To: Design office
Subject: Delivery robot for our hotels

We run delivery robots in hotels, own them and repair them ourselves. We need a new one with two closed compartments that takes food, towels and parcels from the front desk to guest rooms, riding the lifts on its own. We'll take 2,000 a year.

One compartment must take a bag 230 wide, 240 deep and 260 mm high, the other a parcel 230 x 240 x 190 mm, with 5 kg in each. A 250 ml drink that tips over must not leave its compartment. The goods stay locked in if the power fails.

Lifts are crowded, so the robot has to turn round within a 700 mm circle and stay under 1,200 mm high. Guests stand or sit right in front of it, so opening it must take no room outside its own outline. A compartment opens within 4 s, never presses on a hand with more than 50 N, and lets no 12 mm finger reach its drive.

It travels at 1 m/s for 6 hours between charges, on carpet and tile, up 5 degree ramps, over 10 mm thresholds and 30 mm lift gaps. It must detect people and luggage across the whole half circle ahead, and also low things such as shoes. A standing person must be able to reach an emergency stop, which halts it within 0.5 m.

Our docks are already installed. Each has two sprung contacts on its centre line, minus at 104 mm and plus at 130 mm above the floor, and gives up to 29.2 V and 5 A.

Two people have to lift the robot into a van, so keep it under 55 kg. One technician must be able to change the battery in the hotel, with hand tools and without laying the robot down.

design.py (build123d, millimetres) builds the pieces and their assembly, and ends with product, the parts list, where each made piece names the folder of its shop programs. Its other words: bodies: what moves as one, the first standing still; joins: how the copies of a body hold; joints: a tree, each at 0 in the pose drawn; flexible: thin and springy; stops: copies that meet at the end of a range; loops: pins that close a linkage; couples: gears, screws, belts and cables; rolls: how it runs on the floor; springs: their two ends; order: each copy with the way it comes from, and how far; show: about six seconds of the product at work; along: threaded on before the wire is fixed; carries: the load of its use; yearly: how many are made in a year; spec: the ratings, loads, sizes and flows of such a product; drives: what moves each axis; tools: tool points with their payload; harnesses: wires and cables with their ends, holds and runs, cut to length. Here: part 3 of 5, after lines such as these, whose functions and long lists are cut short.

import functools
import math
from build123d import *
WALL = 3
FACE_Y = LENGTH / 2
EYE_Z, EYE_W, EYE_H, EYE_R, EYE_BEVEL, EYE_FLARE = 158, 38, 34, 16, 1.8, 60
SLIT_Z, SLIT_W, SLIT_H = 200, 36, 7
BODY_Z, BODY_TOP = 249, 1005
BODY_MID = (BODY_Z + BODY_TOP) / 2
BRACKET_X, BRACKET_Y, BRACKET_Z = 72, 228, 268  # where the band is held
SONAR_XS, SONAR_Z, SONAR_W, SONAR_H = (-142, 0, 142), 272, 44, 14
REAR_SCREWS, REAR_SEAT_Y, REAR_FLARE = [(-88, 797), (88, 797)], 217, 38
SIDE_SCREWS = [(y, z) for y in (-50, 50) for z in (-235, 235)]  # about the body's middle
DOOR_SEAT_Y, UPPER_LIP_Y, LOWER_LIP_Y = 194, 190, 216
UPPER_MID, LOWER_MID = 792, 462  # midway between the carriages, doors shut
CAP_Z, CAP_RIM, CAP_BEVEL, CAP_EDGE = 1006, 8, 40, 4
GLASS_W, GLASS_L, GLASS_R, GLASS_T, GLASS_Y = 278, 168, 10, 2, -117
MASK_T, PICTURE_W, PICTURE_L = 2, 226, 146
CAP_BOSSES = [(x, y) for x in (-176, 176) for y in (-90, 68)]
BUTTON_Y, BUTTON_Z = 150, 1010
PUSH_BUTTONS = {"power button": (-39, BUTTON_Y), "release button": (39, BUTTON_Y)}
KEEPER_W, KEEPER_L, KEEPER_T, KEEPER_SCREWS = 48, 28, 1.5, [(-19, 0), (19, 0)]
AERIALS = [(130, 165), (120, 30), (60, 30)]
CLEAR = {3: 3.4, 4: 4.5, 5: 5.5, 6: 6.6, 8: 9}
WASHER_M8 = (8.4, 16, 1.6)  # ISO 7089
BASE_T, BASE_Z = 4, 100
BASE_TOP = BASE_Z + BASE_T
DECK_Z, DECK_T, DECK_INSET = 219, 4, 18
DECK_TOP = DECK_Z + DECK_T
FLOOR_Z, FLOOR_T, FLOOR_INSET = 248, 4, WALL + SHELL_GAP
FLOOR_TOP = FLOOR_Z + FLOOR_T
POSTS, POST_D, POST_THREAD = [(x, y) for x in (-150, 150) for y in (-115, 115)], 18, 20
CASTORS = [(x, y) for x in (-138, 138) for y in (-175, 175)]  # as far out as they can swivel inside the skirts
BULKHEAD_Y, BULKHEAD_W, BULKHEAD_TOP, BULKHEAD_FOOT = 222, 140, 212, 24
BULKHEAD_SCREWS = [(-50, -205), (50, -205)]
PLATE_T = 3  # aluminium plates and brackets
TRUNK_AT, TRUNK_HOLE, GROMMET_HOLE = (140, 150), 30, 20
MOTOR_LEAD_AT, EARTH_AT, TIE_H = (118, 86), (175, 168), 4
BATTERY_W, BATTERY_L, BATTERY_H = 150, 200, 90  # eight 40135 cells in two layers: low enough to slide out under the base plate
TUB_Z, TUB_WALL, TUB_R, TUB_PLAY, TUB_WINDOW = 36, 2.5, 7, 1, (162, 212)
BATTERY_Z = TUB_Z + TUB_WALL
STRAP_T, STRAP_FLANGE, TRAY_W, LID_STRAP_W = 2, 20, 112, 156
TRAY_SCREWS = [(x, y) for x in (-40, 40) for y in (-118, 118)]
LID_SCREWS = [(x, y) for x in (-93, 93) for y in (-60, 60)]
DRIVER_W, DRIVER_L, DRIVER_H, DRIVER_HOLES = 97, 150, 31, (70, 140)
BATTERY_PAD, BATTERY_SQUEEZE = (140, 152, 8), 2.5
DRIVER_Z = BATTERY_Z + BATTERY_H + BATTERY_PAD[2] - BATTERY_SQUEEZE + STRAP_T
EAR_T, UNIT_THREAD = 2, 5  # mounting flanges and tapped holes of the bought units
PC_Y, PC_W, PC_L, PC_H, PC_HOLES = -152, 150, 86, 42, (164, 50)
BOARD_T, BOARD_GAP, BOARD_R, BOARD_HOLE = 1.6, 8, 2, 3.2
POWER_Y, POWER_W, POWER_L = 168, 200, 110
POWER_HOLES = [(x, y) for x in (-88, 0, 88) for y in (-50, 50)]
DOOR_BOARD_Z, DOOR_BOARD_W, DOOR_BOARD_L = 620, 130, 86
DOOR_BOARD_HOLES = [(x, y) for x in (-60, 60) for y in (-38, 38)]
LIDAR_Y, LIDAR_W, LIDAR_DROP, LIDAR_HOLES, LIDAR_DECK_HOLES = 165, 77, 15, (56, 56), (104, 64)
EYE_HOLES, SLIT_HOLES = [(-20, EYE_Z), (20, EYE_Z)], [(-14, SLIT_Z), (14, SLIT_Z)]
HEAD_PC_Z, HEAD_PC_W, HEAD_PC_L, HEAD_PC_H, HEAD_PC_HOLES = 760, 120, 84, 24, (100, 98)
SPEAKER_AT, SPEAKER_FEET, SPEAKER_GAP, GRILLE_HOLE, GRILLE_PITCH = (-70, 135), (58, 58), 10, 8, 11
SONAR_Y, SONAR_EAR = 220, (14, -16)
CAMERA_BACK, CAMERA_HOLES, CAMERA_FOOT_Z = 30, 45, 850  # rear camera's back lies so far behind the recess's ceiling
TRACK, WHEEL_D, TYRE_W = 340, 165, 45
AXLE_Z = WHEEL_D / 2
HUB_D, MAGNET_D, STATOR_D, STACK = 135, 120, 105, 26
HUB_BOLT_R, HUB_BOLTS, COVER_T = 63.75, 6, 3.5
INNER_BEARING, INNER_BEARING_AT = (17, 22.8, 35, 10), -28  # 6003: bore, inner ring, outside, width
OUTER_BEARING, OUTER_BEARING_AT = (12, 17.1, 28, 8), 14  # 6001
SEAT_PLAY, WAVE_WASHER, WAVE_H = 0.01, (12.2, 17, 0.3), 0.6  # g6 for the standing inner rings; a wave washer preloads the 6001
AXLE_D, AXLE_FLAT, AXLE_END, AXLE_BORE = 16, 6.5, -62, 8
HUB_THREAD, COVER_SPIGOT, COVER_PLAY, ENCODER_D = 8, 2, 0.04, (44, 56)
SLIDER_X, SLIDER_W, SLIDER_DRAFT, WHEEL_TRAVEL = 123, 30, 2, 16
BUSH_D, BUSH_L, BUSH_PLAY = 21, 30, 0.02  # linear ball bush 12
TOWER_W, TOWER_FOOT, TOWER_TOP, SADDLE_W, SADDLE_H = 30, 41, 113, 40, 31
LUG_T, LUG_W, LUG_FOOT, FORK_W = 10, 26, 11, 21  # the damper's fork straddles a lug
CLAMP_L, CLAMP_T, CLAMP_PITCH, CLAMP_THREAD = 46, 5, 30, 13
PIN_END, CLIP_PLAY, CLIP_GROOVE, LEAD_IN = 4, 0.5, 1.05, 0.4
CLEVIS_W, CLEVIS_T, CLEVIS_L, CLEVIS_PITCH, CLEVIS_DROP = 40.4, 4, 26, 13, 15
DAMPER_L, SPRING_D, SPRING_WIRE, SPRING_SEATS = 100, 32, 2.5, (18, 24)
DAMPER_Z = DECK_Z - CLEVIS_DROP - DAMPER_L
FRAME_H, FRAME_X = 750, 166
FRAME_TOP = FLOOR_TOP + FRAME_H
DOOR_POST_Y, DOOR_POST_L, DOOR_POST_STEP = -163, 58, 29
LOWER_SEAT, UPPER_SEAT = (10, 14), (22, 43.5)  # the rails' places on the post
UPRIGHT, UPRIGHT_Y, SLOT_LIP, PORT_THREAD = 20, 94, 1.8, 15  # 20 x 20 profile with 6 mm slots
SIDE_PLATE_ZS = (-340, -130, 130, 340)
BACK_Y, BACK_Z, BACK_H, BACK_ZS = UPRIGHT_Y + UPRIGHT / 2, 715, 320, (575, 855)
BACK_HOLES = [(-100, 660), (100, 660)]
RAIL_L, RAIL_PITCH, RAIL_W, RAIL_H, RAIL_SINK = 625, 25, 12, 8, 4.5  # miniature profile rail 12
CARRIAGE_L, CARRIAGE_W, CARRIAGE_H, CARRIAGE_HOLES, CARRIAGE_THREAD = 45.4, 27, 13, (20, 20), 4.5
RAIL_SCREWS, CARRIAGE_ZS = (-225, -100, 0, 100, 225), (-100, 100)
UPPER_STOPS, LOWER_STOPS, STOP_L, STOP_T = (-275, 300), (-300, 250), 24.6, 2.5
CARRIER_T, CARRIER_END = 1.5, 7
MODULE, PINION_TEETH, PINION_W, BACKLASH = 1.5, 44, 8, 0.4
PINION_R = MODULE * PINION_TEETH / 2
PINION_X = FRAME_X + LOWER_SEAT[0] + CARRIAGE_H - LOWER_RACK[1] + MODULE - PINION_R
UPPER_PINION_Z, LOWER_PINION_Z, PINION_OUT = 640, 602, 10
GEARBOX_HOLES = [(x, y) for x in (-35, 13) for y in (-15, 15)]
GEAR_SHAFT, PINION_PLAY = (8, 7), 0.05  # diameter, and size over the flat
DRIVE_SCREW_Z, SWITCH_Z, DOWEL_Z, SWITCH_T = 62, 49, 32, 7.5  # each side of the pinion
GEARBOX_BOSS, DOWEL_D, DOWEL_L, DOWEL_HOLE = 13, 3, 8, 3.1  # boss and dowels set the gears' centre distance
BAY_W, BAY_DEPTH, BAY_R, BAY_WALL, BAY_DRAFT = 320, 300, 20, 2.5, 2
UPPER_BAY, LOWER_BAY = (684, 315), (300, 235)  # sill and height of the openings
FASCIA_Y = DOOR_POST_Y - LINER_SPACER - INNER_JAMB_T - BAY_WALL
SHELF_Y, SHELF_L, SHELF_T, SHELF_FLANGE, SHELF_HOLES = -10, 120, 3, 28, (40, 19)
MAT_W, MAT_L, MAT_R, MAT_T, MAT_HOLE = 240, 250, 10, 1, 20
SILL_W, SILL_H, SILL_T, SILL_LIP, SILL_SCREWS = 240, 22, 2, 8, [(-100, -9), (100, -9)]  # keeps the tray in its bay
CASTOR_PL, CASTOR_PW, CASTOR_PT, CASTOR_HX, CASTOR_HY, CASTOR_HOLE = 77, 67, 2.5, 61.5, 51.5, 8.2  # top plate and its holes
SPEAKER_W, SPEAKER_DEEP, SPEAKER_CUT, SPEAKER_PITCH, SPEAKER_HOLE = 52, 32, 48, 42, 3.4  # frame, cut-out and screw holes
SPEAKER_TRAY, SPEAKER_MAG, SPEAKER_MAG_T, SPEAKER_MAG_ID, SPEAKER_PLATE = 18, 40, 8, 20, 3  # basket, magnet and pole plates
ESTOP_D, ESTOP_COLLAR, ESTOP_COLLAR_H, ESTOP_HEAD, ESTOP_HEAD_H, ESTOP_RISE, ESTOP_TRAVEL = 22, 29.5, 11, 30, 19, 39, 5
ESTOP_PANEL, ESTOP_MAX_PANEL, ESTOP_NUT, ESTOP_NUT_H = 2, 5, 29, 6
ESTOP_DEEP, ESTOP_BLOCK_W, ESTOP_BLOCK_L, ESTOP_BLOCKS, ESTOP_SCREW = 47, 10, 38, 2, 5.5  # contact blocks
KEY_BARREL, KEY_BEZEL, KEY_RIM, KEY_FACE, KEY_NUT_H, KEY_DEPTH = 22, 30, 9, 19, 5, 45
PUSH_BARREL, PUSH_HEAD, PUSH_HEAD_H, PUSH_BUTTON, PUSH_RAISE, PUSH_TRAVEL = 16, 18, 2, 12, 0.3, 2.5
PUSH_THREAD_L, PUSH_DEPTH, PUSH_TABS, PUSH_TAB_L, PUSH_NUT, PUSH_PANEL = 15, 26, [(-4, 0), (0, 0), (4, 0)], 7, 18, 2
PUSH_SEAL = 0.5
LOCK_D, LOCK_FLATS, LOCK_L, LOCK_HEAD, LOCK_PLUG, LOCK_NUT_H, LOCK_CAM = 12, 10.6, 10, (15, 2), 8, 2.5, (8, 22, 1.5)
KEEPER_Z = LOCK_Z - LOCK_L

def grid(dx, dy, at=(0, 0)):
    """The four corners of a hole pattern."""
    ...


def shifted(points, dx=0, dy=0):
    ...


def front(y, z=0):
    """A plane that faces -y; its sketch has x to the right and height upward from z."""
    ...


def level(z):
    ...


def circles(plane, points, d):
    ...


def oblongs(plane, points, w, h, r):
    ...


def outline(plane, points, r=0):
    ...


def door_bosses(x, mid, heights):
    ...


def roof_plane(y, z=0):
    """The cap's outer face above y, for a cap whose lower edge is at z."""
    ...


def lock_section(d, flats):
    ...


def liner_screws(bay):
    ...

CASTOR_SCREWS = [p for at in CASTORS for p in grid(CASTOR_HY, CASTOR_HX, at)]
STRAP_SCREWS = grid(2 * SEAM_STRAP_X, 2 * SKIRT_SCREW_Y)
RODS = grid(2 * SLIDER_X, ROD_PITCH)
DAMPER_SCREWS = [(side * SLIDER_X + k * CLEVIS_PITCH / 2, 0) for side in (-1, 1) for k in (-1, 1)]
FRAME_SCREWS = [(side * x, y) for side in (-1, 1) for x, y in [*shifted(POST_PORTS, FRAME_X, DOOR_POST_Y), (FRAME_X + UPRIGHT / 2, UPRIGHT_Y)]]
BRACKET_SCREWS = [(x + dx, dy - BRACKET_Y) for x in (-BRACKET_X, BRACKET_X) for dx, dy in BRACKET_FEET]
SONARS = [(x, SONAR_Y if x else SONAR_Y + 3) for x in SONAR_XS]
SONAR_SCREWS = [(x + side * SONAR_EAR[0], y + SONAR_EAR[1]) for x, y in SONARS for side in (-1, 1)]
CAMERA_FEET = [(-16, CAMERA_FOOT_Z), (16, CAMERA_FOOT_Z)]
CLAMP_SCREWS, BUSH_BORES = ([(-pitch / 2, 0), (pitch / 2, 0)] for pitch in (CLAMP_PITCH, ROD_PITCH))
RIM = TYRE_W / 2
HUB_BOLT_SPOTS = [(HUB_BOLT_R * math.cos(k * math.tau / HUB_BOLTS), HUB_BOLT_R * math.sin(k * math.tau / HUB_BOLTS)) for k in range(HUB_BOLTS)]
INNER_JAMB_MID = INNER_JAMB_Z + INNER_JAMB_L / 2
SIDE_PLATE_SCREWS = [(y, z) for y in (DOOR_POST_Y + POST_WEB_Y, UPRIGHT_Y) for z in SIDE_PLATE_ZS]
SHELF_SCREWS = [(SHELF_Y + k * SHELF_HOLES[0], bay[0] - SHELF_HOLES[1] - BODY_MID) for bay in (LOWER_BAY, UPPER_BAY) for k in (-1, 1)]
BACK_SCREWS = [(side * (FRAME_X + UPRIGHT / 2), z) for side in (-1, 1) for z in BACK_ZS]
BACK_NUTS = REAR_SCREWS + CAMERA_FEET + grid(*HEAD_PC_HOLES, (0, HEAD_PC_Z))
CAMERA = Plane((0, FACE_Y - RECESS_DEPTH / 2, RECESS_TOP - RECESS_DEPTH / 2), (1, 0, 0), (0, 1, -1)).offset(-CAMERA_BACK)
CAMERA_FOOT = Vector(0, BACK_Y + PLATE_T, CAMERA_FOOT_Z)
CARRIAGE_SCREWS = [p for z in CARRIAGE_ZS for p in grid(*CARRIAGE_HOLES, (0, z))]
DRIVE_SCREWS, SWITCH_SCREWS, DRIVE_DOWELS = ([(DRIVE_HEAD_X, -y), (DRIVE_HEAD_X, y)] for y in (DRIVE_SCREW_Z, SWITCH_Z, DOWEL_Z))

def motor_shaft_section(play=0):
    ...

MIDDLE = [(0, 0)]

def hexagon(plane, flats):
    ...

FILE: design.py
def make_encoder_head():
    with BuildPart() as head:
        extrude(oblongs(Plane.XY, MIDDLE, 14, 10, 1), amount=-1.6)
        extrude(oblongs(Plane.XY, [(0, 2)], 6, 4, 0), amount=-3.5)
    return head.part


# Profile rails
def rail_section(play):
    w, waist = RAIL_W / 2 + play, RAIL_W / 2 - 1 + play
    half = [(w, -play), (w, 3.6), (waist, 4.6), (waist, 5.4), (w, 6.4), (w, RAIL_H + play)]
    return outline(Plane.YZ, half + [(-y, z) for y, z in reversed(half)])


def make_rail():
    with BuildPart() as rail:
        extrude(rail_section(0), amount=RAIL_L / 2, both=True)
        with Locations((0, 0, RAIL_H)):
            with GridLocations(RAIL_PITCH, 0, RAIL_L // RAIL_PITCH, 1):
                CounterBoreHole(3.5 / 2, 6 / 2, RAIL_SINK)
    return rail.part


def make_carriage():
    with BuildPart() as carriage:
        extrude(oblongs(level(3), MIDDLE, 32.4, CARRIAGE_W, 0), amount=CARRIAGE_H - 3)
        extrude(oblongs(level(3), MIDDLE, CARRIAGE_L, CARRIAGE_W - 0.8, 0), amount=CARRIAGE_H - 3.5)
        extrude(rail_section(0.05), amount=CARRIAGE_L, both=True, mode=Mode.SUBTRACT)
        extrude(circles(level(CARRIAGE_H), grid(*CARRIAGE_HOLES), 3), amount=-CARRIAGE_THREAD, mode=Mode.SUBTRACT)
    return carriage.part


# Sockets of the bought units: plug, middle of the mouth and way out, in the unit's coordinates
MOUTHS = {"XT60": (16, 8.6, 8), "MR30": (12.1, 5.9, 6), "USB-A": (13, 6, 12), "USB-C": (9, 3.4, 6.5), "RJ45": (11.9, 6.9, 13), "U.FL": (2.4, 2.4, 0.8),
          "Micro-Fit 2x1": (4.3, 7.3, 6),
          **{f"JST PH {n}": (2 * n + 2.2, 4.9, 4.5) for n in (2, 3, 5, 6, 8)}, "JST XH 4": (12.7, 6.1, 5)}
LEFT, RIGHT, FORE, AFT, UP, DOWN = (-1, 0, 0), (1, 0, 0), (0, -1, 0), (0, 1, 0), (0, 0, 1), (0, 0, -1)
SOCKETS = {
    "Battery": {"power": ("XT60", (-55, BATTERY_L / 2 - 12, BATTERY_H), UP), "data": ("JST PH 6", (48, BATTERY_L / 2 - 12, BATTERY_H), UP)},
    "Motor driver": {"power": ("XT60", (-16, DRIVER_L / 2 - 10, 18), AFT), "can": ("JST PH 5", (16, DRIVER_L / 2 - 10, 18), AFT),
                     **{f"{name} phases": ("MR30", (way[0] * DRIVER_W / 2, 46, 18), way) for name, way in (("left", LEFT), ("right", RIGHT))},
                     **{f"{name} sensors": ("JST PH 8", (way[0] * DRIVER_W / 2, 24, 18), way) for name, way in (("left", LEFT), ("right", RIGHT))}},
    "Computer": {"power": ("Micro-Fit 2x1", (PC_W / 2, 20, 22), RIGHT), "can": ("JST PH 3", (PC_W / 2, 33, 22), RIGHT),
                 "lidar": ("USB-A", (-PC_W / 2, -8, 24), LEFT), "eye": ("USB-A", (-PC_W / 2, -30, 24), LEFT),
                 "network": ("RJ45", (PC_W / 2, 0, 22), RIGHT), "camera": ("USB-A", (PC_W / 2, -24, 24), RIGHT)},
    "Screen computer": {"power": ("JST XH 4", (20, HEAD_PC_L / 2, 12), AFT), "speaker": ("JST PH 2", (-HEAD_PC_W / 2, 24, 10), LEFT),
                        "display": ("USB-C", (-HEAD_PC_W / 2, -14, 12), LEFT), "network": ("RJ45", (HEAD_PC_W / 2, 14, 13), RIGHT),
                        **{f"aerial {k + 1}": ("U.FL", (HEAD_PC_W / 2 - 8 - 9 * k, -32, HEAD_PC_H), UP) for k in range(3)}},
    "Gear motor": {"lead": ("JST PH 6", (-106, 0, -16.5), LEFT)},
    "Lidar": {"usb": ("USB-C", (0, LIDAR_W / 2, 6), AFT)},
    "Front camera": {"usb": ("USB-C", (0, 0, 0), DOWN)},
    "Rear camera": {"usb": ("USB-C", (45, 0, 10), RIGHT)},
    "Range sensor": {"lead": ("JST PH 3", (-24, 0, 10), LEFT)},
    "Sonar": {"lead": ("JST PH 3", (0, 6, 20), AFT)},
    "Display": {"usb": ("USB-C", (-40, 50, -12), AFT)},
}


def socket_row(out):
    return AFT if out[0] else RIGHT


def sockets(unit):
    with BuildPart() as mouths:
        for plug, at, out in SOCKETS[unit].values():
            mouth = Plane(at, socket_row(out), out)
            extrude(oblongs(mouth, MIDDLE, *MOUTHS[plug][:2], 0), amount=-MOUTHS[plug][2])
            if plug == "XT60":
                extrude(circles(mouth, [(-3.6, 0), (3.6, 0)], 3.5), amount=-MOUTHS[plug][2], mode=Mode.SUBTRACT)
    return mouths.part


def make_gear_motor():
    """Its mounting face is z = 0, with the output on the z axis."""
    with BuildPart() as motor:
        extrude(oblongs(Plane.XY, [(-11, 0)], 58, 40, 3), amount=-33)
        extrude(circles(Plane.XY, MIDDLE, GEARBOX_BOSS - 0.05), amount=1)
        extrude(circles(Plane.YZ.offset(-40), [(0, -16.5)], 31.5), amount=-52)
        extrude(circles(Plane.YZ.offset(-92), [(0, -16.5)], 29), amount=-14)  # encoder cap
        Hole(GEAR_SHAFT[0] / 2 + 0.05, 30)
        extrude(circles(level(-8), MIDDLE, 30.4), amount=-10.2, mode=Mode.SUBTRACT)
        extrude(circles(Plane.XY, GEARBOX_HOLES, 4), amount=-6, mode=Mode.SUBTRACT)
        add(sockets("Gear motor"), mode=Mode.SUBTRACT)
    return motor.part


def make_gear_motor_shaft():
    with BuildPart() as shaft:
        extrude(circles(level(-29), MIDDLE, GEAR_SHAFT[0]), amount=29 + PINION_OUT - PINION_W / 2)
        extrude(motor_shaft_section(), amount=15)
        extrude(circles(level(-8.1), MIDDLE, 30), amount=-10)  # worm wheel
    return shaft.part


def make_end_switch():
    """It looks along +x at the rack, whose end uncovers it just before the door reaches its stop."""
    with BuildPart() as switch:
        extrude(oblongs(Plane.XY, [(1, -3)], 12, 20, 1), amount=SWITCH_T / 2, both=True)
        Hole(3.2 / 2)
    return switch.part


def make_battery():
    with BuildPart() as battery:
        extrude(oblongs(Plane.XY, MIDDLE, BATTERY_W, BATTERY_L, 0), amount=BATTERY_H)
        fillet(battery.edges(), 5)
        add(sockets("Battery"), mode=Mode.SUBTRACT)
    return battery.part


def make_motor_driver():
    with BuildPart() as driver:
        extrude(oblongs(Plane.XY, MIDDLE, DRIVER_W, DRIVER_L, 3), amount=EAR_T)
        with Locations(*grid(*DRIVER_HOLES)):
            Hole(CLEAR[4] / 2)
        extrude(oblongs(Plane.XY, MIDDLE, DRIVER_W, DRIVER_L - 20, 0), amount=DRIVER_H)
        extrude(oblongs(level(DRIVER_H), [(10 * k, 0) for k in range(-4, 5)], 5, DRIVER_L, 0), amount=-4, mode=Mode.SUBTRACT)
        add(sockets("Motor driver"), mode=Mode.SUBTRACT)
    return driver.part


def make_computer():
    with BuildPart() as computer:
        extrude(oblongs(Plane.XY, MIDDLE, PC_HOLES[0] + 12, PC_HOLES[1] + 16, 3), amount=EAR_T)
        with Locations(*grid(*PC_HOLES)):
            Hole(CLEAR[4] / 2)
        extrude(oblongs(Plane.XY, MIDDLE, PC_W, PC_L, 2), amount=PC_H)
        extrude(oblongs(level(PC_H), [(10 * k, 0) for k in range(-6, 7)], 6, PC_L, 0), amount=-8, mode=Mode.SUBTRACT)
        extrude(oblongs(Plane.XY, MIDDLE, PC_W - 20, PC_L, 0), amount=1.5, mode=Mode.SUBTRACT)
        add(sockets("Computer"), mode=Mode.SUBTRACT)
    return computer.part


def make_screen_computer():
    with BuildPart() as computer:
        extrude(oblongs(Plane.XY, MIDDLE, HEAD_PC_W - 6, HEAD_PC_HOLES[1] + 12, 3), amount=EAR_T)
        with Locations(*grid(*HEAD_PC_HOLES)):
            Hole(CLEAR[4] / 2)
        extrude(oblongs(Plane.XY, MIDDLE, HEAD_PC_W, HEAD_PC_L, 2), amount=HEAD_PC_H)
        extrude(oblongs(level(HEAD_PC_H), [(10 * k - 15, 0) for k in range(-3, 4)], 5, 60, 0), amount=-3, mode=Mode.SUBTRACT)
        add(sockets("Screen computer"), mode=Mode.SUBTRACT)
    return computer.part


def make_lidar():
    with BuildPart() as lidar:
        extrude(oblongs(Plane.XY, MIDDLE, LIDAR_W, LIDAR_W, 10), amount=19)
        extrude(circles(level(19), MIDDLE, 72), amount=20, taper=5)
        fillet(lidar.edges().sort_by(Axis.Z)[-1], 3)
        extrude(circles(Plane.XY, grid(*LIDAR_HOLES), 3), amount=UNIT_THREAD, mode=Mode.SUBTRACT)
        add(sockets("Lidar"), mode=Mode.SUBTRACT)
    return lidar.part


def make_front_camera():
    with BuildPart() as camera:
        extrude(oblongs(Plane.XY, MIDDLE, 48, 38, 5), amount=14)
        extrude(circles(level(14), [(-8, 0), (8, 0)], 13), amount=3)
        extrude(circles(Plane.XY, shifted(EYE_HOLES, dy=-EYE_Z), 3), amount=UNIT_THREAD, mode=Mode.SUBTRACT)
        add(sockets("Front camera"), mode=Mode.SUBTRACT)
    return camera.part


def make_range_sensor():
    with BuildPart() as sensor:
        extrude(oblongs(Plane.XY, MIDDLE, 48, 14, 2), amount=15)
        extrude(circles(level(15), [(-10, 0), (10, 0)], 7), amount=2)
        extrude(circles(Plane.XY, shifted(SLIT_HOLES, dy=-SLIT_Z), 3), amount=UNIT_THREAD, mode=Mode.SUBTRACT)
        add(sockets("Range sensor"), mode=Mode.SUBTRACT)
    return sensor.part


def make_rear_camera():
    with BuildPart() as camera:
        extrude(oblongs(Plane.XY, MIDDLE, 90, 25, 6), amount=25)
        extrude(circles(level(25), [(-20, 0), (0, 0), (20, 0)], 10), amount=1.5)
        extrude(circles(Plane.XY, [(-CAMERA_HOLES / 2, 0), (CAMERA_HOLES / 2, 0)], 3), amount=UNIT_THREAD, mode=Mode.SUBTRACT)
        add(sockets("Rear camera"), mode=Mode.SUBTRACT)
    return camera.part

def make_sonar():
    with BuildPart() as sonar:
        extrude(oblongs(Plane.XY, [(0, 8)], 42, 28, 3), amount=EAR_T)
        with Locations((-SONAR_EAR[0], -SONAR_EAR[1]), (SONAR_EAR[0], -SONAR_EAR[1])):
            Hole(CLEAR[4] / 2)
        extrude(oblongs(Plane.XY, [(0, -1)], SONAR_W + 4, 14, 2), amount=30)
        extrude(oblongs(front(0), [(0, SONAR_Z - FLOOR_TOP)], SONAR_W - 1, SONAR_H - 1, 6), amount=20)
        add(sockets("Sonar"), mode=Mode.SUBTRACT)
    return sonar.part


# Loudspeaker: the flange's back is z = 0, and the sound goes to +z
def make_speaker_frame():
    a, b = SPEAKER_CUT / 2 - 1.5, min(SPEAKER_MAG / 2 + 3, SPEAKER_CUT / 2 - 2)
    with BuildPart() as frame:
        with BuildSketch(Plane.XZ):  # 0.8 mm sheet, pressed to a bowl
            with BuildLine():
                Polyline((0, -SPEAKER_TRAY), (b, -SPEAKER_TRAY), (a + 0.9, 0), (a + 0.9, 0.8), (a, 0.8), (b - 0.9, -SPEAKER_TRAY + 0.8),
                         (0, -SPEAKER_TRAY + 0.8), close=True)
            make_face()
        revolve(axis=Axis.Z)
        with PolarLocations((a + b) / 2, 4):
            with Locations((0, 0, -SPEAKER_TRAY * 0.48)):
                Box(12, SPEAKER_CUT * 0.42, SPEAKER_TRAY * 0.5, mode=Mode.SUBTRACT)  # windows behind the cone
        with BuildSketch():
            with BuildSketch(mode=Mode.PRIVATE) as rounds:
                Circle(SPEAKER_W / 2)
                with GridLocations(SPEAKER_PITCH, SPEAKER_PITCH, 2, 2):
                    Circle(SPEAKER_HOLE)
            make_hull(rounds.sketch.edges())
            Circle(a, mode=Mode.SUBTRACT)
            with GridLocations(SPEAKER_PITCH, SPEAKER_PITCH, 2, 2):
                Circle(SPEAKER_HOLE / 2, mode=Mode.SUBTRACT)
        extrude(amount=0.8)
        with Locations((0, 0, -SPEAKER_TRAY), (0, 0, -SPEAKER_TRAY - SPEAKER_PLATE - SPEAKER_MAG_T)):
            Cylinder(SPEAKER_MAG / 2 - 1, SPEAKER_PLATE, align=(Align.CENTER, Align.CENTER, Align.MAX))
        with Locations((0, 0, -SPEAKER_TRAY)):
            Cylinder(SPEAKER_MAG_ID / 2 - 2, SPEAKER_DEEP - SPEAKER_TRAY, align=(Align.CENTER, Align.CENTER, Align.MAX))  # the pole
    return frame.part


def make_speaker_magnet():
    with BuildPart() as magnet:
        with Locations((0, 0, -SPEAKER_TRAY - SPEAKER_PLATE)):
            Cylinder(SPEAKER_MAG / 2, SPEAKER_MAG_T, align=(Align.CENTER, Align.CENTER, Align.MAX))
            Cylinder(SPEAKER_MAG_ID / 2, SPEAKER_MAG_T, align=(Align.CENTER, Align.CENTER, Align.MAX), mode=Mode.SUBTRACT)
        chamfer(magnet.edges().filter_by(GeomType.CIRCLE), 0.5)
    return magnet.part


def make_speaker_cone():
    a, c, low, roll = SPEAKER_CUT / 2 - 1.5, SPEAKER_MAG_ID / 2 - 1.4, -SPEAKER_TRAY + 2.5, 0.08 * SPEAKER_W
    with BuildPart() as cone:
        with BuildSketch(Plane.XZ):  # edge, half-round roll, cone and dust cap: one curve drawn twice, 0.4 mm apart
            with BuildLine():
                for z in (0.8, 1.2):
                    Line((a + 1.5, z), (a - 0.5, z))
                    ThreePointArc((a - 0.5, z), (a - 0.5 - roll / 2, z + 0.35 * roll), (a - 0.5 - roll, z))
                    Line((a - 0.5 - roll, z), (c, low + z))
                    ThreePointArc((c, low + z), (c / 2, low + z + 0.26 * c), (0, low + z + 0.35 * c))
                Line((a + 1.5, 0.8), (a + 1.5, 1.2))
                Line((0, low + 0.35 * c + 0.8), (0, low + 0.35 * c + 1.2))
            make_face()
        revolve(axis=Axis.Z)
        with BuildSketch(Plane.XY.offset(0.8)):  # the card ring that holds the edge down
            Circle(SPEAKER_W / 2 - 0.5)
            Circle(a + 0.5, mode=Mode.SUBTRACT)
            with GridLocations(SPEAKER_PITCH, SPEAKER_PITCH, 2, 2):
                Circle(SPEAKER_HOLE, mode=Mode.SUBTRACT)
        extrude(amount=1.2)
    return cone.part


def make_speaker_terminals():
    inner = SPEAKER_MAG / 2 - 0.9
    long = min(SPEAKER_CUT / 2 - 0.8, SPEAKER_MAG / 2 + 8) - inner  # so that the tags pass the cut-out
    with BuildPart() as terminals:
        with Locations((0, -inner, -SPEAKER_TRAY)):
            Box(10, 2.8, 1, align=(Align.CENTER, Align.MAX, Align.MAX))  # fibre board under the bowl's floor
        with Locations((-3, -inner, -SPEAKER_TRAY - 1), (3, -inner, -SPEAKER_TRAY - 1)):
            Box(2.4, long, 0.5, align=(Align.CENTER, Align.MAX, Align.MAX))
    return terminals.part


def make_display():
    """Its frame lies under the mask, on z = 0; its touch face stands up through the mask's window to the cover glass."""
    with BuildPart() as display:
        extrude(oblongs(Plane.XY, MIDDLE, PICTURE_W - 1, PICTURE_L - 1, 1), amount=MASK_T)
        extrude(oblongs(Plane.XY, MIDDLE, PICTURE_W + 10, PICTURE_L + 9, 2), amount=-6)
        extrude(oblongs(Plane.XY, [(0, 20)], 120, 60, 3), amount=-17)
        add(sockets("Display"), mode=Mode.SUBTRACT)
    return display.part


def make_cover_glass():
    with BuildPart() as glass:
        extrude(oblongs(Plane.XY, MIDDLE, GLASS_W, GLASS_L, GLASS_R), amount=GLASS_T)
    return glass.part


def make_aerial():
    with BuildPart() as aerial:
        extrude(oblongs(Plane.XY, MIDDLE, 16, 60, 1), amount=-0.8)
    return aerial.part


# Buttons: the panel's front is z = 0
def make_estop_body():
    with BuildPart() as body:
        Cylinder(ESTOP_COLLAR / 2, ESTOP_COLLAR_H, align=(Align.CENTER, Align.CENTER, Align.MIN))
        fillet(body.edges().group_by(Axis.Z)[-1], 1.2)
        Cylinder(ESTOP_D / 2, ESTOP_MAX_PANEL + ESTOP_NUT_H + 2, rotation=(180, 0, 0), align=(Align.CENTER, Align.CENTER, Align.MIN))
        with Locations((0, 0, ESTOP_COLLAR_H)):
            Cylinder(0.41 * ESTOP_D + 0.15, 2 * ESTOP_TRAVEL + 2, mode=Mode.SUBTRACT)  # the head's stem slides here
    return body.part


def make_estop_head():
    with BuildPart() as head:
        with Locations((0, 0, ESTOP_RISE - ESTOP_HEAD_H / 2)):
            Cylinder(ESTOP_HEAD / 2, ESTOP_HEAD_H)
        fillet(head.edges().group_by(Axis.Z)[-1], 0.5 * ESTOP_HEAD_H)
        fillet(head.edges().group_by(Axis.Z)[0], 1.5)
        with Locations((0, 0, ESTOP_COLLAR_H - 0.8)):
            Cylinder(0.41 * ESTOP_D, ESTOP_RISE - ESTOP_COLLAR_H - 2, align=(Align.CENTER, Align.CENTER, Align.MIN))
        with BuildSketch(Plane.XY.offset(ESTOP_RISE)):  # arrows that show the way to turn
            for a in (0, 120, 240):
                SlotArc(CenterArc((0, 0), 0.19 * ESTOP_HEAD, a, 60), 0.035 * ESTOP_HEAD)
                with Locations(Location((0.19 * ESTOP_HEAD * math.cos(math.radians(a)), 0.19 * ESTOP_HEAD * math.sin(math.radians(a)), 0), (0, 0, a + 30))):
                    RegularPolygon(0.07 * ESTOP_HEAD, 3)
        extrude(amount=-0.7, mode=Mode.SUBTRACT)
    return head.part


def make_estop_nut():
    with BuildPart() as nut:
        with Locations((0, 0, -ESTOP_PANEL - ESTOP_NUT_H / 2)):
            Cylinder(ESTOP_NUT / 2, ESTOP_NUT_H)
            with PolarLocations(ESTOP_NUT / 2, 12):
                Cylinder(0.05 * ESTOP_NUT, ESTOP_NUT_H, mode=Mode.SUBTRACT)
            Cylinder(ESTOP_D / 2, ESTOP_NUT_H, mode=Mode.SUBTRACT)
    return nut.part


def make_estop_contacts():
    top = -ESTOP_MAX_PANEL - ESTOP_NUT_H - 2
    with BuildPart() as contacts:
        with Locations((0, 0, top - 3)):
            Box(ESTOP_COLLAR, ESTOP_COLLAR, 6)  # coupling on the body's end
        fillet(contacts.edges().filter_by(Axis.Z), 2)
        with Locations((0, 0, (top - 6 - ESTOP_DEEP) / 2)):
            with GridLocations(ESTOP_BLOCK_W, 0, ESTOP_BLOCKS, 1):
                Box(ESTOP_BLOCK_W - 0.3, ESTOP_BLOCK_L, ESTOP_DEEP + top - 6)
        with GridLocations(ESTOP_BLOCK_W, ESTOP_BLOCK_L, ESTOP_BLOCKS, 2):
            with Locations((0, 0, 8 - ESTOP_DEEP)):
                Box(4.5, 12, 4.5, mode=Mode.SUBTRACT)  # the wire goes in at the block's end
        with GridLocations(ESTOP_BLOCK_W, ESTOP_BLOCK_L - 10, ESTOP_BLOCKS, 2):
            with Locations((0, 0, -ESTOP_DEEP)):
                Cylinder(ESTOP_SCREW / 2 + 0.5, 6, mode=Mode.SUBTRACT)
            with Locations((0, 0, 2.2 - ESTOP_DEEP)):
                Cylinder(ESTOP_SCREW / 2, 2.4)  # terminal screw, sunk
            with Locations((0, 0, 1 - ESTOP_DEEP)):
                Box(ESTOP_SCREW, 1, 1.6, mode=Mode.SUBTRACT)
    return contacts.part


def make_key_switch():
    with BuildPart() as head:
        extrude(circles(Plane.XY, MIDDLE, KEY_BEZEL), amount=KEY_RIM)
        chamfer(head.edges().group_by(Axis.Z)[-1], 1.5)
        extrude(circles(Plane.XY, MIDDLE, KEY_BARREL), amount=-16)
        extrude(oblongs(Plane.XY, [(0, 11.5)], 3, 2.4, 0), amount=-1.6)  # lug for the hole's notch
        extrude(circles(level(2), MIDDLE, KEY_FACE + 0.3), amount=KEY_RIM, mode=Mode.SUBTRACT)
        extrude(circles(level(-2), MIDDLE, 16), amount=-14, mode=Mode.SUBTRACT)
    return head.part


def make_key_lock():
    """The key is taken out in use."""
    with BuildPart() as lock:
        extrude(circles(level(2), MIDDLE, KEY_FACE), amount=KEY_RIM - 0.5)
        chamfer(lock.edges().group_by(Axis.Z)[-1], 0.6)
        extrude(oblongs(level(3), MIDDLE, 2, 8, 0), amount=KEY_RIM, mode=Mode.SUBTRACT)
    return lock.part


def make_key_nut():
    with BuildPart() as nut:
        with BuildSketch():
            Circle(14.3)
            Circle(KEY_BARREL / 2, mode=Mode.SUBTRACT)
            with PolarLocations(14.6, 12):
                Circle(1.2, mode=Mode.SUBTRACT)
        extrude(amount=-KEY_NUT_H)
    return nut.part


def make_key_contacts():
    screws = [(0, -15), (0, 15)]
    with BuildPart() as block:
        extrude(oblongs(level(-12), MIDDLE, 30, 34, 0), amount=-8)  # carrier, clamped on the barrel
        extrude(circles(level(-12), MIDDLE, KEY_BARREL + 0.1), amount=-4, mode=Mode.SUBTRACT)
        extrude(oblongs(level(-KEY_DEPTH), MIDDLE, 9.8, 40, 0), amount=KEY_DEPTH - 20)
        extrude(circles(level(-KEY_DEPTH), screws, 6.6), amount=4, mode=Mode.SUBTRACT)
        extrude(circles(level(2 - KEY_DEPTH), screws, 5.8), amount=2)
        extrude(oblongs(level(6 - KEY_DEPTH), [(0, -20), (0, 20)], 5, 8, 0), amount=4, mode=Mode.SUBTRACT)  # wire entries
    return block.part


def make_push_body():
    with BuildPart() as body:
        with Locations((0, 0, PUSH_HEAD_H / 2)):
            Cylinder(PUSH_HEAD / 2, PUSH_HEAD_H)
        chamfer(body.edges().sort_by(Axis.Z)[-1], 0.8)
        with Locations((0, 0, -PUSH_THREAD_L / 2)):
            Cylinder(PUSH_BARREL / 2, PUSH_THREAD_L)
        with Locations((0, 0, -PUSH_DEPTH / 2)):
            Cylinder(PUSH_BARREL / 2 - 1, PUSH_DEPTH)  # plastic switch block
        with Locations(*[(x, y, -PUSH_DEPTH - PUSH_TAB_L / 2) for x, y in PUSH_TABS]):
            Box(0.5, 2.2 if PUSH_BARREL < 14 else 2.8, PUSH_TAB_L)
        with Locations(*[Location((x, y, -PUSH_DEPTH - PUSH_TAB_L + 2), (0, 90, 0)) for x, y in PUSH_TABS]):
            Cylinder(0.6, 1, mode=Mode.SUBTRACT)
        with Locations((0, 0, PUSH_HEAD_H - 2.6 - PUSH_TRAVEL)):
            Cylinder(PUSH_BUTTON / 2 + 0.1, 9, align=(Align.CENTER, Align.CENTER, Align.MIN), mode=Mode.SUBTRACT)
    return body.part


def make_push_button():
    with BuildPart() as button:
        with Locations((0, 0, PUSH_HEAD_H - 2.5)):
            Cylinder(PUSH_BUTTON / 2, 2.5 + PUSH_RAISE, align=(Align.CENTER, Align.CENTER, Align.MIN))
        fillet(button.edges().sort_by(Axis.Z)[-1], 0.25)
    return button.part


def make_push_nut():
    with BuildPart() as nut:
        with BuildSketch(Plane.XY.offset(-PUSH_PANEL)):
            RegularPolygon(PUSH_NUT / 2, 6, major_radius=False)
            Circle(PUSH_BARREL / 2 + 0.04, mode=Mode.SUBTRACT)
        extrude(amount=-3)
    return nut.part


# Cam lock: its seat is z = 0, and it is drawn locked
def make_cam_lock():
    with BuildPart() as body:
        extrude(circles(Plane.XY, MIDDLE, LOCK_HEAD[0]), amount=LOCK_HEAD[1])
        chamfer(body.edges().sort_by(Axis.Z)[-1], 1)
        extrude(lock_section(LOCK_D, LOCK_FLATS), amount=-LOCK_L)
        Hole(LOCK_PLUG / 2 + 0.05)
        extrude(circles(level(1), MIDDLE, LOCK_PLUG + 2.1), amount=LOCK_HEAD[1], mode=Mode.SUBTRACT)
    return body.part


CAM_FACE = level(-LOCK_L - 0.05)


def make_cam_lock_plug():
    with BuildPart() as plug:
        extrude(circles(CAM_FACE, MIDDLE, LOCK_PLUG), amount=LOCK_L + LOCK_HEAD[1])
        extrude(circles(level(1.05), MIDDLE, LOCK_PLUG + 2), amount=LOCK_HEAD[1] - 1)
        extrude(oblongs(level(-4), MIDDLE, 1.4, 5.5, 0), amount=LOCK_L, mode=Mode.SUBTRACT)
    return plug.part


def make_cam_lock_cam():
    with BuildPart() as cam:
        extrude(oblongs(CAM_FACE, MIDDLE, *LOCK_CAM[:2], 3), amount=-LOCK_CAM[2])
        extrude(circles(CAM_FACE, MIDDLE, 6), amount=-LOCK_CAM[2] - 1.6)
    return cam.part


def make_cam_lock_nut():
    with BuildPart() as nut:
        extrude(hexagon(Plane.XY, LOCK_HEAD[0]), amount=-LOCK_NUT_H)
        Hole(LOCK_D / 2)
    return nut.part


# Where each copy stands, in the order of assembly
PLACES, BODIES, JOINS = {}, {"frame": []}, []
SIDES = {"left": -1, "right": 1}
OVER = Rot(X=180)


def put(piece, places, way=UP, travel=40, body="frame", join=None):
    """Enters copies and gives their steps. They come from way, in their own coordinates; join names a copy and the kind of join."""
    steps = {}
    for place in places if isinstance(places, list) else [places]:
        PLACES.setdefault(piece, []).append(place)
        BODIES.setdefault(body, []).append(last(piece))
        if join:
            JOINS.append([last(piece), *join])
        steps.setdefault(tuple(heading(place, way)), []).append(last(piece))
    return [{"put": names, "from": list(source), "travel": travel} for source, names in steps.items()]


def last(piece):
    return f"{piece}-{len(PLACES[piece])}"


def point(place, at=(0, 0, 0)):
    return [round(v, 3) for v in (place * Pos(*at)).position]


def heading(place, way):
    return [round(v, 5) + 0 for v in (place * Pos(*way)).position - place.position]


def on(plane, points):
    place = plane.location if isinstance(plane, Plane) else plane
    return [place * Pos(*p) for p in points]


def under(plane, points):
    return [place * OVER for place in on(plane, points)]


def together(*parts):
    """The parts of one bought unit go in in one step."""
    return [{**parts[0][0], "put": [name for part in parts for name in part[0]["put"]]}]


def along(steps, *path):
    return [*steps[:-1], {"put": steps[-1]["put"], "path": [list(move) for move in path]}]


def group(name, steps, source, travel):
    return [{"group": name, "steps": steps}, {"put": ["@" + name], "from": list(source), "travel": travel}]


def clinch_nuts(places, sheet):
    return put("Clinch nut", places, travel=20, join=(last(sheet), "press"))


def flank(side, x, z=0):
    """A plane that faces +x, on one side of the robot; its sketch has the robot's y to the right."""
    return Plane((side * x, 0, z), AFT, RIGHT)


def outward(side, x, points, z=0):
    return (on if side > 0 else under)(flank(side, x, z), points)


def inward(side, x, points, z=0):
    return (under if side > 0 else on)(flank(side, x, z), points)


def hub_place(side):
    return Plane((side * TRACK / 2, 0, AXLE_Z), (0, side, 0), (side, 0, 0)).location


def hub_motor(name, side):
    """Each bearing is pressed into its housing by its outer ring. Cover and hub then slide onto the axle, in a fixture that keeps the magnets off the stator."""
    hub, slider, wheel = hub_place(side), f"{name} slider", f"{name} wheel"

    def bearing(size, z, way, housing):
        return together(put(f"Bearing {size} outer ring", hub * Pos(Z=z), way, 60, wheel, (last(housing), "press")),
                        put(f"Bearing {size} inner ring", hub * Pos(Z=z), body=slider))

    core = put("Axle", hub, body=slider)
    core += together(put("Stator", hub, travel=50, body=slider, join=(last("Axle"), "press")), put("Winding", hub, body=slider))
    core += put("Encoder head", hub * Pos(0, -27, -STACK / 2), DOWN, 60, slider, (last("Stator"), "glue"))
    core += put("Wave washer", hub * Pos(Z=OUTER_BEARING_AT - WAVE_H), body=slider)
    cover = put("Hub cover", hub, body=wheel) + bearing("6003", INNER_BEARING_AT, UP, "Hub cover")
    cover += put("Encoder ring", hub * Pos(Z=COVER_SPIGOT - RIM), body=wheel, join=(last("Hub cover"), "glue"))
    rotor = put("Hub", hub, body=wheel) + bearing("6001", OUTER_BEARING_AT, DOWN, "Hub")
    rotor += put("Magnet ring", hub, DOWN, 50, wheel, (last("Hub"), "glue")) + put("Tyre", hub, UP, 60, wheel, (last("Hub"), "glue"))
    return (core + group(f"{name} hub cover", cover, (-side, 0, 0), 60) + group(f"{name} rotor", rotor, (side, 0, 0), 60)
            + put("Screw M3x10", under(hub * Pos(Z=-RIM - COVER_T), HUB_BOLT_SPOTS), travel=60, body=wheel))


def pinned(piece, side, z, grip, mouth, body="frame"):
    place = Plane((side * (SLIDER_X + grip / 2), 0, z), mouth, (side, 0, 0)).location
    return put(piece, place, travel=70, body=body) + put("E-clip", place * Pos(Z=-grip - CLIP_PLAY - 1.02), LEFT, 30, body, (last(piece), "snap"))


def wheel_module(name, side):
    body, x = f"{name} slider", side * SLIDER_X
    steps = put("Wheel slider", Plane((x, 0, AXLE_Z), AFT, RIGHT).location, body=body)
    for z in (TOWER_TOP - BUSH_L, TOWER_FOOT):
        steps += put("Ball bush", on(level(AXLE_Z + z), [p for p in RODS if p[0] == x]), DOWN, 130, body, (last("Wheel slider"), "glue"))
    eye = Pos(x, 0, DAMPER_Z)
    steps += together(put("Damper rod", eye, travel=110, body=f"{name} damper rod"), put("Damper body", eye * Pos(Z=DAMPER_L), body=f"{name} damper"),
                      put("Damper spring", eye * Pos(Z=SPRING_SEATS[1]), body=f"{name} damper"))
    steps += along(pinned("Damper pin", side, DAMPER_Z, FORK_W, DOWN, f"{name} damper rod"), (0, 0, 11), (-side * 30, 0, 0))
    steps += group(f"{name} hub motor", hub_motor(name, side), DOWN, 120)
    clamp = Plane((x, 0, AXLE_Z - AXLE_FLAT), AFT, DOWN)
    steps += put("Clamp plate", clamp.location, travel=90, body=body)
    steps += put("Cap screw M6x16", on(clamp.offset(CLAMP_T), CLAMP_SCREWS), travel=90, body=body)
    return (group(f"{name} wheel module", steps, UP, 230)
            + put("Clevis", Pos(x, 0, DECK_Z)) + pinned("Clevis pin", side, DAMPER_Z + DAMPER_L, CLEVIS_W, AFT))


# Door drives: the gearbox's mounting face, and the height of the rack's middle
DRIVES = {"lower door": (Plane((-PINION_X, DOOR_POST_Y, LOWER_PINION_Z), LEFT, FORE), LOWER_MID),
          "upper door": (Plane((PINION_X, DOOR_POST_Y + DOOR_POST_L, UPPER_PINION_Z), RIGHT, AFT), UPPER_MID)}

# Cable tie mounts: the copy that carries one, its place, the way it faces, the way the cable runs, the bundle's radius
LID_WALL, PANEL_Y = TUB_WINDOW[0] / 2 + STRAP_T, BACK_Y + PLATE_T
TIES = {
    **{f"{name} front": ("Battery lid-1", (side * LID_WALL, -45, 121), (side, 0, 0), AFT, r) for name, side, r in (("left", -1, 2), ("right", 1, 4.5))},
    **{f"{name} rear": ("Battery lid-1", (side * LID_WALL, 45, 121), (side, 0, 0), AFT, r) for name, side, r in (("left", -1, 2), ("right", 1, 4.5))},
    **{f"{name} nose": ("Base plate-1", (side * 88, -205, BASE_TOP), UP, RIGHT, 2) for name, side in SIDES.items()},
    **{f"{name} {place}": (f"Rear upright-{k}", (side * (FRAME_X + UPRIGHT / 2), BACK_Y, z), AFT, UP, r)
       for k, name, side, r, foot in ((1, "left", -1, 2, 400), (2, "right", 1, 5.2, 340)) for place, z in (("foot", foot), ("upright", 465))},
    **{f"{name} {end.lower()} skirt": (f"{end} skirt-1", (side * 70, way * (FACE_Y - WALL), z), (0, -way, 0), RIGHT, 2)
       for end, way, z in (("Front", -1, 125), ("Rear", 1, 160)) for name, side in SIDES.items()},
    "contacts": ("Rear skirt-1", (55, FACE_Y - WALL, 142), FORE, RIGHT, 2.5),
    **{f"{door} end {n}": (f"Gear motor-{k}", point(face.location, (-20, 20 * way[1], -16.5)), heading(face.location, way), RIGHT, 1.2)
       for k, (door, (face, _)) in enumerate(DRIVES.items(), 1) for n, way in ((1, FORE), (2, AFT))},
    "corner": ("Base plate-1", (-96, -160, BASE_TOP), UP, AFT, 2),
    "eye": ("Computer-1", (-68.5, -150, BASE_TOP + PC_H), UP, RIGHT, 2),
    "aerial roof": ("Top plate-1", (112, 93, FRAME_TOP + PLATE_T), UP, AFT, 1.2),
    **{f"{name} shelf": ("Shelf-2", (side * 100, 10, UPPER_BAY[0] - SHELF_T), DOWN, AFT, 2.5) for name, side in SIDES.items()},
    **{name: ("Back panel-1", (x, PANEL_Y, z), AFT, UP, r) for name, x, z, r in (
        ("trunk", 145, 575, 5.2), ("data", 145, 690, 4), ("camera", 145, 855, 3), ("aerials", 112, 855, 1.2),
        ("riser", 145, 775, 3), ("audio", -150, 690, 1.5), ("speaker", -150, 585, 2),
        ("display", -145, 855, 2.5), ("buttons", -60, 855, 2), ("button plug", -122, 705, 2))},
    **{f"{name} motor": ("Deck-1", (side * 100, 76, DECK_Z), DOWN, RIGHT, 2.5) for name, side in SIDES.items()},
    **{f"{name} brake": ("Deck-1", (side * 82, 155, DECK_Z), DOWN, AFT, 2) for name, side in SIDES.items()},
    "lidar plug": ("Deck-1", (0, 30, DECK_Z), DOWN, AFT, 2),
    "lidar": ("Deck-1", (-50, -86, DECK_Z), DOWN, RIGHT, 2),
    **{f"sonar {k}": ("Body floor-1", (x, y, FLOOR_TOP), UP, run, 1.5) for k, x, y, run in ((1, -112, 188, RIGHT), (2, 0, 180, AFT), (3, 112, 188, RIGHT))},
    "roof": ("Top plate-1", (-120, 93, FRAME_TOP + PLATE_T), UP, AFT, 2.5),
}
TIE_COPIES = {}


def tie_mounts(*hosts):
    steps = []
    for name, (host, at, facing, run, _) in TIES.items():
        if host in hosts:
            steps += put("Tie mount", Plane(at, run, facing).location, travel=12, join=(host, "glue"))
            TIE_COPIES[name] = last("Tie mount")
    return steps


def base():
    top, underside = level(BASE_TOP), level(BASE_Z)
    steps = put("Base plate", underside.location)
    steps += put("Plate grommet", on(underside, [(side * MOTOR_LEAD_AT[0], MOTOR_LEAD_AT[1]) for side in SIDES.values()]), join=("Base plate-1", "snap"))
    steps += put("Post", on(level((BASE_TOP + DECK_Z) / 2), POSTS)) + put("Screw M8x20", under(underside, POSTS))
    for k, place in enumerate([seat * Rot(Z=90) for seat in on(underside, CASTORS)], 1):
        steps += together(put("Castor plate", place, DOWN), put("Castor fork", place, body=f"castor {k}"),
                          put("Castor wheel", place, body=f"castor wheel {k}"))
    steps += put("Screw M8x20", on(top, CASTOR_SCREWS))
    for side in SIDES.values():
        spots = [(x + side * CASTOR_HY / 2, y + end * CASTOR_HX / 2) for x, y in CASTORS for end in (-1, 1)]
        steps += along(put("Lock nut M8", under(underside.offset(-CASTOR_PT), spots)), (0, 0, -16), (side * 12, 0, 0), (0, 0, -100))
    steps += put("Battery tray", underside.location, DOWN, 110) + put("Screw M4x6", under(underside.offset(-STRAP_T), TRAY_SCREWS), travel=110)
    steps += put("Battery tub", Pos(Z=TUB_Z), travel=200) + put("Battery", Pos(Z=BATTERY_Z), travel=200)
    lid = put("Battery lid", top.location)
    lid += put("Clinch stud", on(level(DRIVER_Z - STRAP_T), grid(*DRIVER_HOLES)), DOWN, 50, join=("Battery lid-1", "press"))
    lid += put("Battery pad", Pos(Z=BATTERY_Z + BATTERY_H - BATTERY_SQUEEZE), DOWN, 70, join=("Battery lid-1", "glue")) + tie_mounts("Battery lid-1")
    steps += group("battery lid", lid, UP, 130) + put("Screw M4x6", on(top.offset(STRAP_T), LID_SCREWS), travel=130)
    steps += put("Guide rod", on(top, RODS)) + put("Screw M6x16", under(underside, RODS), travel=110)
    for name, side in SIDES.items():
        steps += wheel_module(name, side)
    steps += put("Motor driver", Pos(Z=DRIVER_Z), travel=70) + put("Lock nut M4", on(level(DRIVER_Z + EAR_T), grid(*DRIVER_HOLES)), travel=70)
    steps += put("Computer", Pos(0, PC_Y, BASE_TOP), travel=130) + put("Screw M4x6", on(top.offset(EAR_T), grid(*PC_HOLES, (0, PC_Y))), travel=130)
    steps += put("Earth screw", on(top, [EARTH_AT]), travel=130)
    wall = front(-BULKHEAD_Y)
    eyes = put("Bulkhead", Pos(0, -BULKHEAD_Y, BASE_TOP)) + put("Front camera", on(wall, [(0, EYE_Z)])) + put("Range sensor", on(wall, [(0, SLIT_Z)]))
    eyes += put("Screw M3x6", under(wall.offset(-PLATE_T), EYE_HOLES + SLIT_HOLES))
    steps += group("bulkhead", eyes, UP, 130) + put("Screw M4x8", on(top.offset(PLATE_T), BULKHEAD_SCREWS), travel=130)
    spots = shifted(POWER_HOLES, dy=POWER_Y)
    steps += put("Board standoff", on(top, spots), travel=130) + put("Power board", Pos(0, POWER_Y, BASE_TOP + BOARD_GAP), travel=130)
    return steps + put("Screw M3x6", on(top.offset(BOARD_GAP + BOARD_T), spots), travel=130) + tie_mounts("Base plate-1", "Computer-1")


def deck():
    """The guide rods' upper screws are tightened with the wheels pushed up, so that the sliders set the rods parallel."""
    seat, spots = level(DECK_Z - LIDAR_DROP - PLATE_T), grid(*LIDAR_DECK_HOLES, (0, LIDAR_Y))
    lidar = put("Lidar deck", on(seat, [(0, LIDAR_Y)])) + put("Lidar", Pos(0, LIDAR_Y, DECK_Z - LIDAR_DROP) * Rot(Z=180))
    lidar += put("Screw M3x6", under(seat, grid(*LIDAR_HOLES, (0, LIDAR_Y))))
    steps = put("Deck", Pos(Z=DECK_Z)) + put("Plate grommet", Pos(*TRUNK_AT, DECK_Z), join=("Deck-1", "snap")) + put("Lidar standoff",
            under(level(DECK_Z), spots))
    steps += put("Screw M4x10", on(level(DECK_TOP), spots)) + tie_mounts("Deck-1")
    steps += group("lidar", lidar, DOWN, 60) + put("Screw M4x8", under(seat, spots))
    return (group("deck", steps, UP, 60) + put("Seam strap", [Pos(Z=DECK_Z) * Rot(Z=turn) for turn in (180, 0)], RIGHT, 50)
            + put("Screw M4x8", on(level(DECK_TOP), DAMPER_SCREWS + STRAP_SCREWS))
            + put("Screw M6x16", on(level(DECK_TOP), RODS)) + put("Slot spacer", on(level(DECK_TOP), POSTS)))


def door_post(side):
    steps = put("Door post", Pos(side * FRAME_X, DOOR_POST_Y, BODY_MID) * Rot(Y=90 - 90 * side))
    for door, (x, y), mid, stops in (("lower door", LOWER_SEAT, LOWER_MID, LOWER_STOPS), ("upper door", UPPER_SEAT, UPPER_MID, UPPER_STOPS)):
        seat = Plane((side * (FRAME_X + x), DOOR_POST_Y + y, BODY_MID), UP, (side, 0, 0))
        steps += together(put("Rail", seat.location), put("Carriage", on(seat, [(mid + z - BODY_MID, 0) for z in CARRIAGE_ZS]), body=door))
        steps += put("Cap screw M3x8", on(seat.offset(RAIL_H - RAIL_SINK), [(z, 0) for z in RAIL_SCREWS]))
        steps += put("Door stop", on(seat.offset(RAIL_H), [(z, 0) for z in stops])) + put("Screw M3x16",
                on(seat.offset(RAIL_H + STOP_T), [(z, 0) for z in stops]))
    return steps


def door_drive(door):
    face, mid = DRIVES[door]
    plate, body = face.offset(PLATE_T), f"{door} pinion"
    meshed = face.location * Rot(Z=math.degrees((face.origin.Z - mid) / PINION_R) + 180 / PINION_TEETH)
    steps = put("Drive plate", face.location) + together(put("Gear motor", face.location, DOWN), put("Gear motor shaft", meshed, body=body))
    steps += put("Screw M4x8", on(plate, GEARBOX_HOLES)) + tie_mounts(last("Gear motor"))
    steps += put("Pinion", meshed * Pos(Z=PINION_OUT - PINION_W / 2), body=body, join=(last("Gear motor shaft"), "glue"))
    switches = [place * turn for place, turn in zip(on(plate.offset(SWITCH_T / 2), SWITCH_SCREWS), (OVER, Rot()))]
    dowels = put("Dowel", on(plate.offset(-DOWEL_L), DRIVE_DOWELS), join=(f"Door post-{1 + (face.origin.X > 0)}", "press"))
    return (dowels + along(group(f"{door} drive", steps, face.z_dir, 60), face.z_dir * 60, face.x_dir * 200)
            + along(put("Screw M4x8", on(plate, DRIVE_SCREWS)), face.z_dir * 30, face.x_dir * 60) + put("End switch", switches, RIGHT, 60)
            + along(put("Screw M3x16", on(plate.offset(SWITCH_T), SWITCH_SCREWS)), face.z_dir * 30, face.x_dir * 60))


def upper_frame():
    steps = put("Body floor", Pos(Z=FLOOR_Z)) + put("Plate grommet", Pos(*TRUNK_AT, FLOOR_Z), join=("Body floor-1", "snap"))
    for name, side in SIDES.items():
        x = side * (FRAME_X + UPRIGHT / 2)
        steps += group(f"{name} door post", door_post(side), UP, 40) + put("Rear upright", Pos(x, UPRIGHT_Y, BODY_MID))
        nuts = [Plane((side * (FRAME_X + SLOT_LIP), UPRIGHT_Y, BODY_MID + z), (0, -side, 0), (-side, 0, 0)).location for z in SIDE_PLATE_ZS]
        nuts += [Plane((x, BACK_Y - SLOT_LIP, z), LEFT, AFT).location for z in BACK_ZS]
        for nut in nuts:
            steps += put("Slot nut", nut, AFT, FRAME_H)
    steps += put("Screw M5x16", under(level(FLOOR_Z), FRAME_SCREWS))
    steps += put("Top plate", Pos(Z=FRAME_TOP)) + put("Screw M5x16", on(level(FRAME_TOP + PLATE_T), FRAME_SCREWS))
    steps += tie_mounts("Body floor-1", "Top plate-1", "Rear upright-1", "Rear upright-2")
    floor = level(FLOOR_TOP)
    return (group("upper frame", steps, UP, 40) + along(put("Washer M8", on(floor, POSTS)), (0, 0, 20), (0, -400, 0))
            + along(put("Cap screw M8x50", on(floor.offset(WASHER_M8[2]), POSTS)), (0, 0, 70), (0, -400, 0)))


def cap():
    screen, well = roof_plane(GLASS_Y, CAP_Z).offset(-GLASS_T - MASK_T), level(BUTTON_Z)
    steps = put("Top cap", Pos(Z=CAP_Z)) + put("Screen mask", screen.location, join=("Top cap-1", "glue"))
    steps += put("Cover glass", screen.offset(MASK_T).location, join=("Screen mask-1", "glue"))
    steps += along(put("Display", screen.location, join=("Cover glass-1", "glue")), (0, 0, -80))  # optically bonded over the whole touch face
    steps += put("Aerial", [roof_plane(y, CAP_Z).offset(-WALL).location * Pos(X=x) for x, y in AERIALS], DOWN, 70, join=("Top cap-1", "glue"))
    for name, place in zip(PUSH_BUTTONS, on(well.offset(PUSH_SEAL), PUSH_BUTTONS.values())):
        steps += together(put("Push button", place, travel=100), put("Push button cap", place, body=name), put("Push button seal", place * Pos(Z=-PUSH_SEAL)))
        steps += put("Push button nut", place * Pos(Z=PUSH_PANEL - PUSH_SEAL - WALL), DOWN, 60)
    keeper = Pos(0, BUTTON_Y, KEEPER_Z)
    steps += put("Lock keeper", keeper) + put("Tapping screw", on(keeper * Pos(Z=KEEPER_T), KEEPER_SCREWS))
    steps = group("cap", steps, UP, 90)
    for side in SIDES.values():
        steps += along(put("Large tapping screw", under(level(FRAME_TOP), [p for p in CAP_BOSSES if p[0] * side > 0])), (0, 0, -30), (side * 80, 0, 0))
    return steps


def band():
    floor = level(FLOOR_TOP)
    steps = put("Cover bracket", [Pos(x, -BRACKET_Y, FLOOR_TOP) for x in (-BRACKET_X, BRACKET_X)], FORE, 50)
    steps += put("Screw M4x6", on(floor.offset(STRAP_T), BRACKET_SCREWS))
    return steps + put("Front band", Pos(Z=BODY_Z), FORE, 90) + put("Tapping screw",
            under(front(STRAP_T - BRACKET_Y), [(-BRACKET_X, BRACKET_Z), (BRACKET_X, BRACKET_Z)]))

def floor_units():
    floor = level(FLOOR_TOP)
    steps = put("Sonar", [place * Rot(Z=180) for place in on(floor, SONARS)], FORE, 50) + put("Screw M4x6", on(floor.offset(EAR_T), SONAR_SCREWS))
    steps += put("Earth screw", on(floor, [EARTH_AT]))
    seat, feet = Pos(*SPEAKER_AT, FLOOR_TOP + SPEAKER_GAP), grid(*SPEAKER_FEET, SPEAKER_AT)
    flange = seat * OVER * Rot(Z=-90)
    speaker = put("Speaker plate", seat) + together(*[put(f"Speaker {part}", flange, travel=50) for part in ("frame", "magnet", "cone", "terminals")])
    speaker += put("Screw M3x5", on(flange * Pos(Z=0.8), grid(SPEAKER_PITCH, SPEAKER_PITCH)))
    steps += put("Speaker spacer", on(floor, feet)) + along(group("speaker", speaker, UP, 30), (0, 0, 30), (0, 160, 0))
    return steps + put("Screw M3x16", on(floor.offset(SPEAKER_GAP + PLATE_T), feet))


def panels():
    steps = []
    for name, side in SIDES.items():
        plate = Plane((min(side * FRAME_X, side * (FRAME_X - PLATE_T)), 0, BODY_MID), AFT, RIGHT)
        sheet = put("Side plate", plate.location)
        sheet += clinch_nuts(outward(side, FRAME_X, SHELF_SCREWS, BODY_MID) + inward(side, FRAME_X - PLATE_T, SIDE_SCREWS, BODY_MID), "Side plate")
        steps += along(group(f"{name} side plate", sheet, AFT, 420), (-side * 12, 0, 0), (0, 420, 0))
        steps += put("Screw M4x8", inward(side, FRAME_X - PLATE_T, SIDE_PLATE_SCREWS, BODY_MID))
    for name, bay in (("lower", LOWER_BAY), ("upper", UPPER_BAY)):
        place = Pos(0, SHELF_Y, bay[0])
        shelf = put("Shelf", place)
        shelf += put("Liner pad", place, join=(last("Shelf"), "glue")) + tie_mounts(last("Shelf"))
        steps += along(group(f"{name} shelf", shelf, UP, 30), (0, 0, 30), (0, 340, 0))
    for side in SIDES.values():
        steps += along(put("Screw M4x8", inward(side, FRAME_X - PLATE_T - SHELF_T, SHELF_SCREWS, BODY_MID)), (-side * 30, 0, 0), (0, 320, 0))
        steps += put("Shell standoff", outward(side, FRAME_X, SIDE_SCREWS, BODY_MID), travel=60)
    return steps


def back_panel():
    face, spots = front(PANEL_Y), shifted(DOOR_BOARD_HOLES, dy=DOOR_BOARD_Z)
    camera = put("Camera bracket", Pos(CAMERA_FOOT)) + put("Rear camera", CAMERA.location)
    camera += put("Screw M3x6", under(CAMERA.offset(-STRAP_T), [(-CAMERA_HOLES / 2, 0), (CAMERA_HOLES / 2, 0)]))
    steps = put("Back panel", on(face, [(0, BACK_Z)])) + clinch_nuts(on(front(BACK_Y), BACK_NUTS), "Back panel")
    steps += put("Panel grommet", on(face, BACK_HOLES), join=("Back panel-1", "snap"))
    steps += put("Board standoff", under(face, spots)) + put("Door board", under(face.offset(-BOARD_GAP), [(0, DOOR_BOARD_Z)]))
    steps += put("Screw M3x6", under(face.offset(-BOARD_GAP - BOARD_T), spots))
    steps += put("Screen computer", under(face, [(0, HEAD_PC_Z)])) + put("Screw M4x8", under(face.offset(-EAR_T), grid(*HEAD_PC_HOLES, (0, HEAD_PC_Z))))
    steps += put("Rear standoff", under(face, REAR_SCREWS)) + tie_mounts("Back panel-1")
    return (group("back panel", steps, AFT, 160) + put("Screw M4x8", under(face, BACK_SCREWS), travel=160)
            + group("rear camera", camera, AFT, 160) + put("Screw M4x8", under(face.offset(-STRAP_T), CAMERA_FEET), travel=160))


def handed(side, z):
    """A piece of the right side is turned upside down for the left."""
    return Pos(Z=z) * Rot(Y=90 - 90 * side)


def bays():
    steps = put("Liner standoff", on(front(DOOR_POST_Y), liner_screws(LOWER_BAY) + liner_screws(UPPER_BAY)), travel=90)
    steps += put("Inner jamb", [handed(side, INNER_JAMB_MID) for side in SIDES.values()], FORE, 90)
    for name, bay in (("Lower liner", LOWER_BAY), ("Upper liner", UPPER_BAY)):
        steps += put(name, Pos(0, FASCIA_Y, bay[0]), FORE, 360) + put("Screw M4x10", on(front(FASCIA_Y), liner_screws(bay)), travel=60)
        floor = Pos(0, FASCIA_Y, bay[0]) * Rot(X=BAY_DRAFT) * Pos(Y=BAY_DEPTH / 2)
        steps += put("Tray mat", floor, FORE, 360, join=(last(name), "rests"))
        steps += put("Spill tray", floor * Pos(Z=MAT_T), FORE, 360, join=(last("Tray mat"), "rests"))
        sill = front(FASCIA_Y, bay[0])
        steps += put("Sill strip", sill.location) + put("Tapping screw", on(sill.offset(SILL_T), SILL_SCREWS))
    return steps


def door(size, bottom, carriage, mid, boss_x, heights):
    """A door with its two carriers, and the screws that hold these on the carriages."""
    body = f"{size.lower()} door"
    steps = put(f"{size} door", Pos(Z=bottom), body=body)
    steps += put(f"{size} carrier", [handed(side, mid) * Pos(*carriage) for side in SIDES.values()], AFT, body=body)
    steps += put("Tapping screw", under(front(CARRIER_T - DOOR_SEAT_Y), door_bosses(boss_x, mid, heights)), travel=110, body=body)
    screws = [place for side in SIDES.values() for place in outward(side, carriage[0] + CARRIER_T, shifted(CARRIAGE_SCREWS, carriage[1], mid))]
    return steps, put("Screw M3x5", screws, body=body)
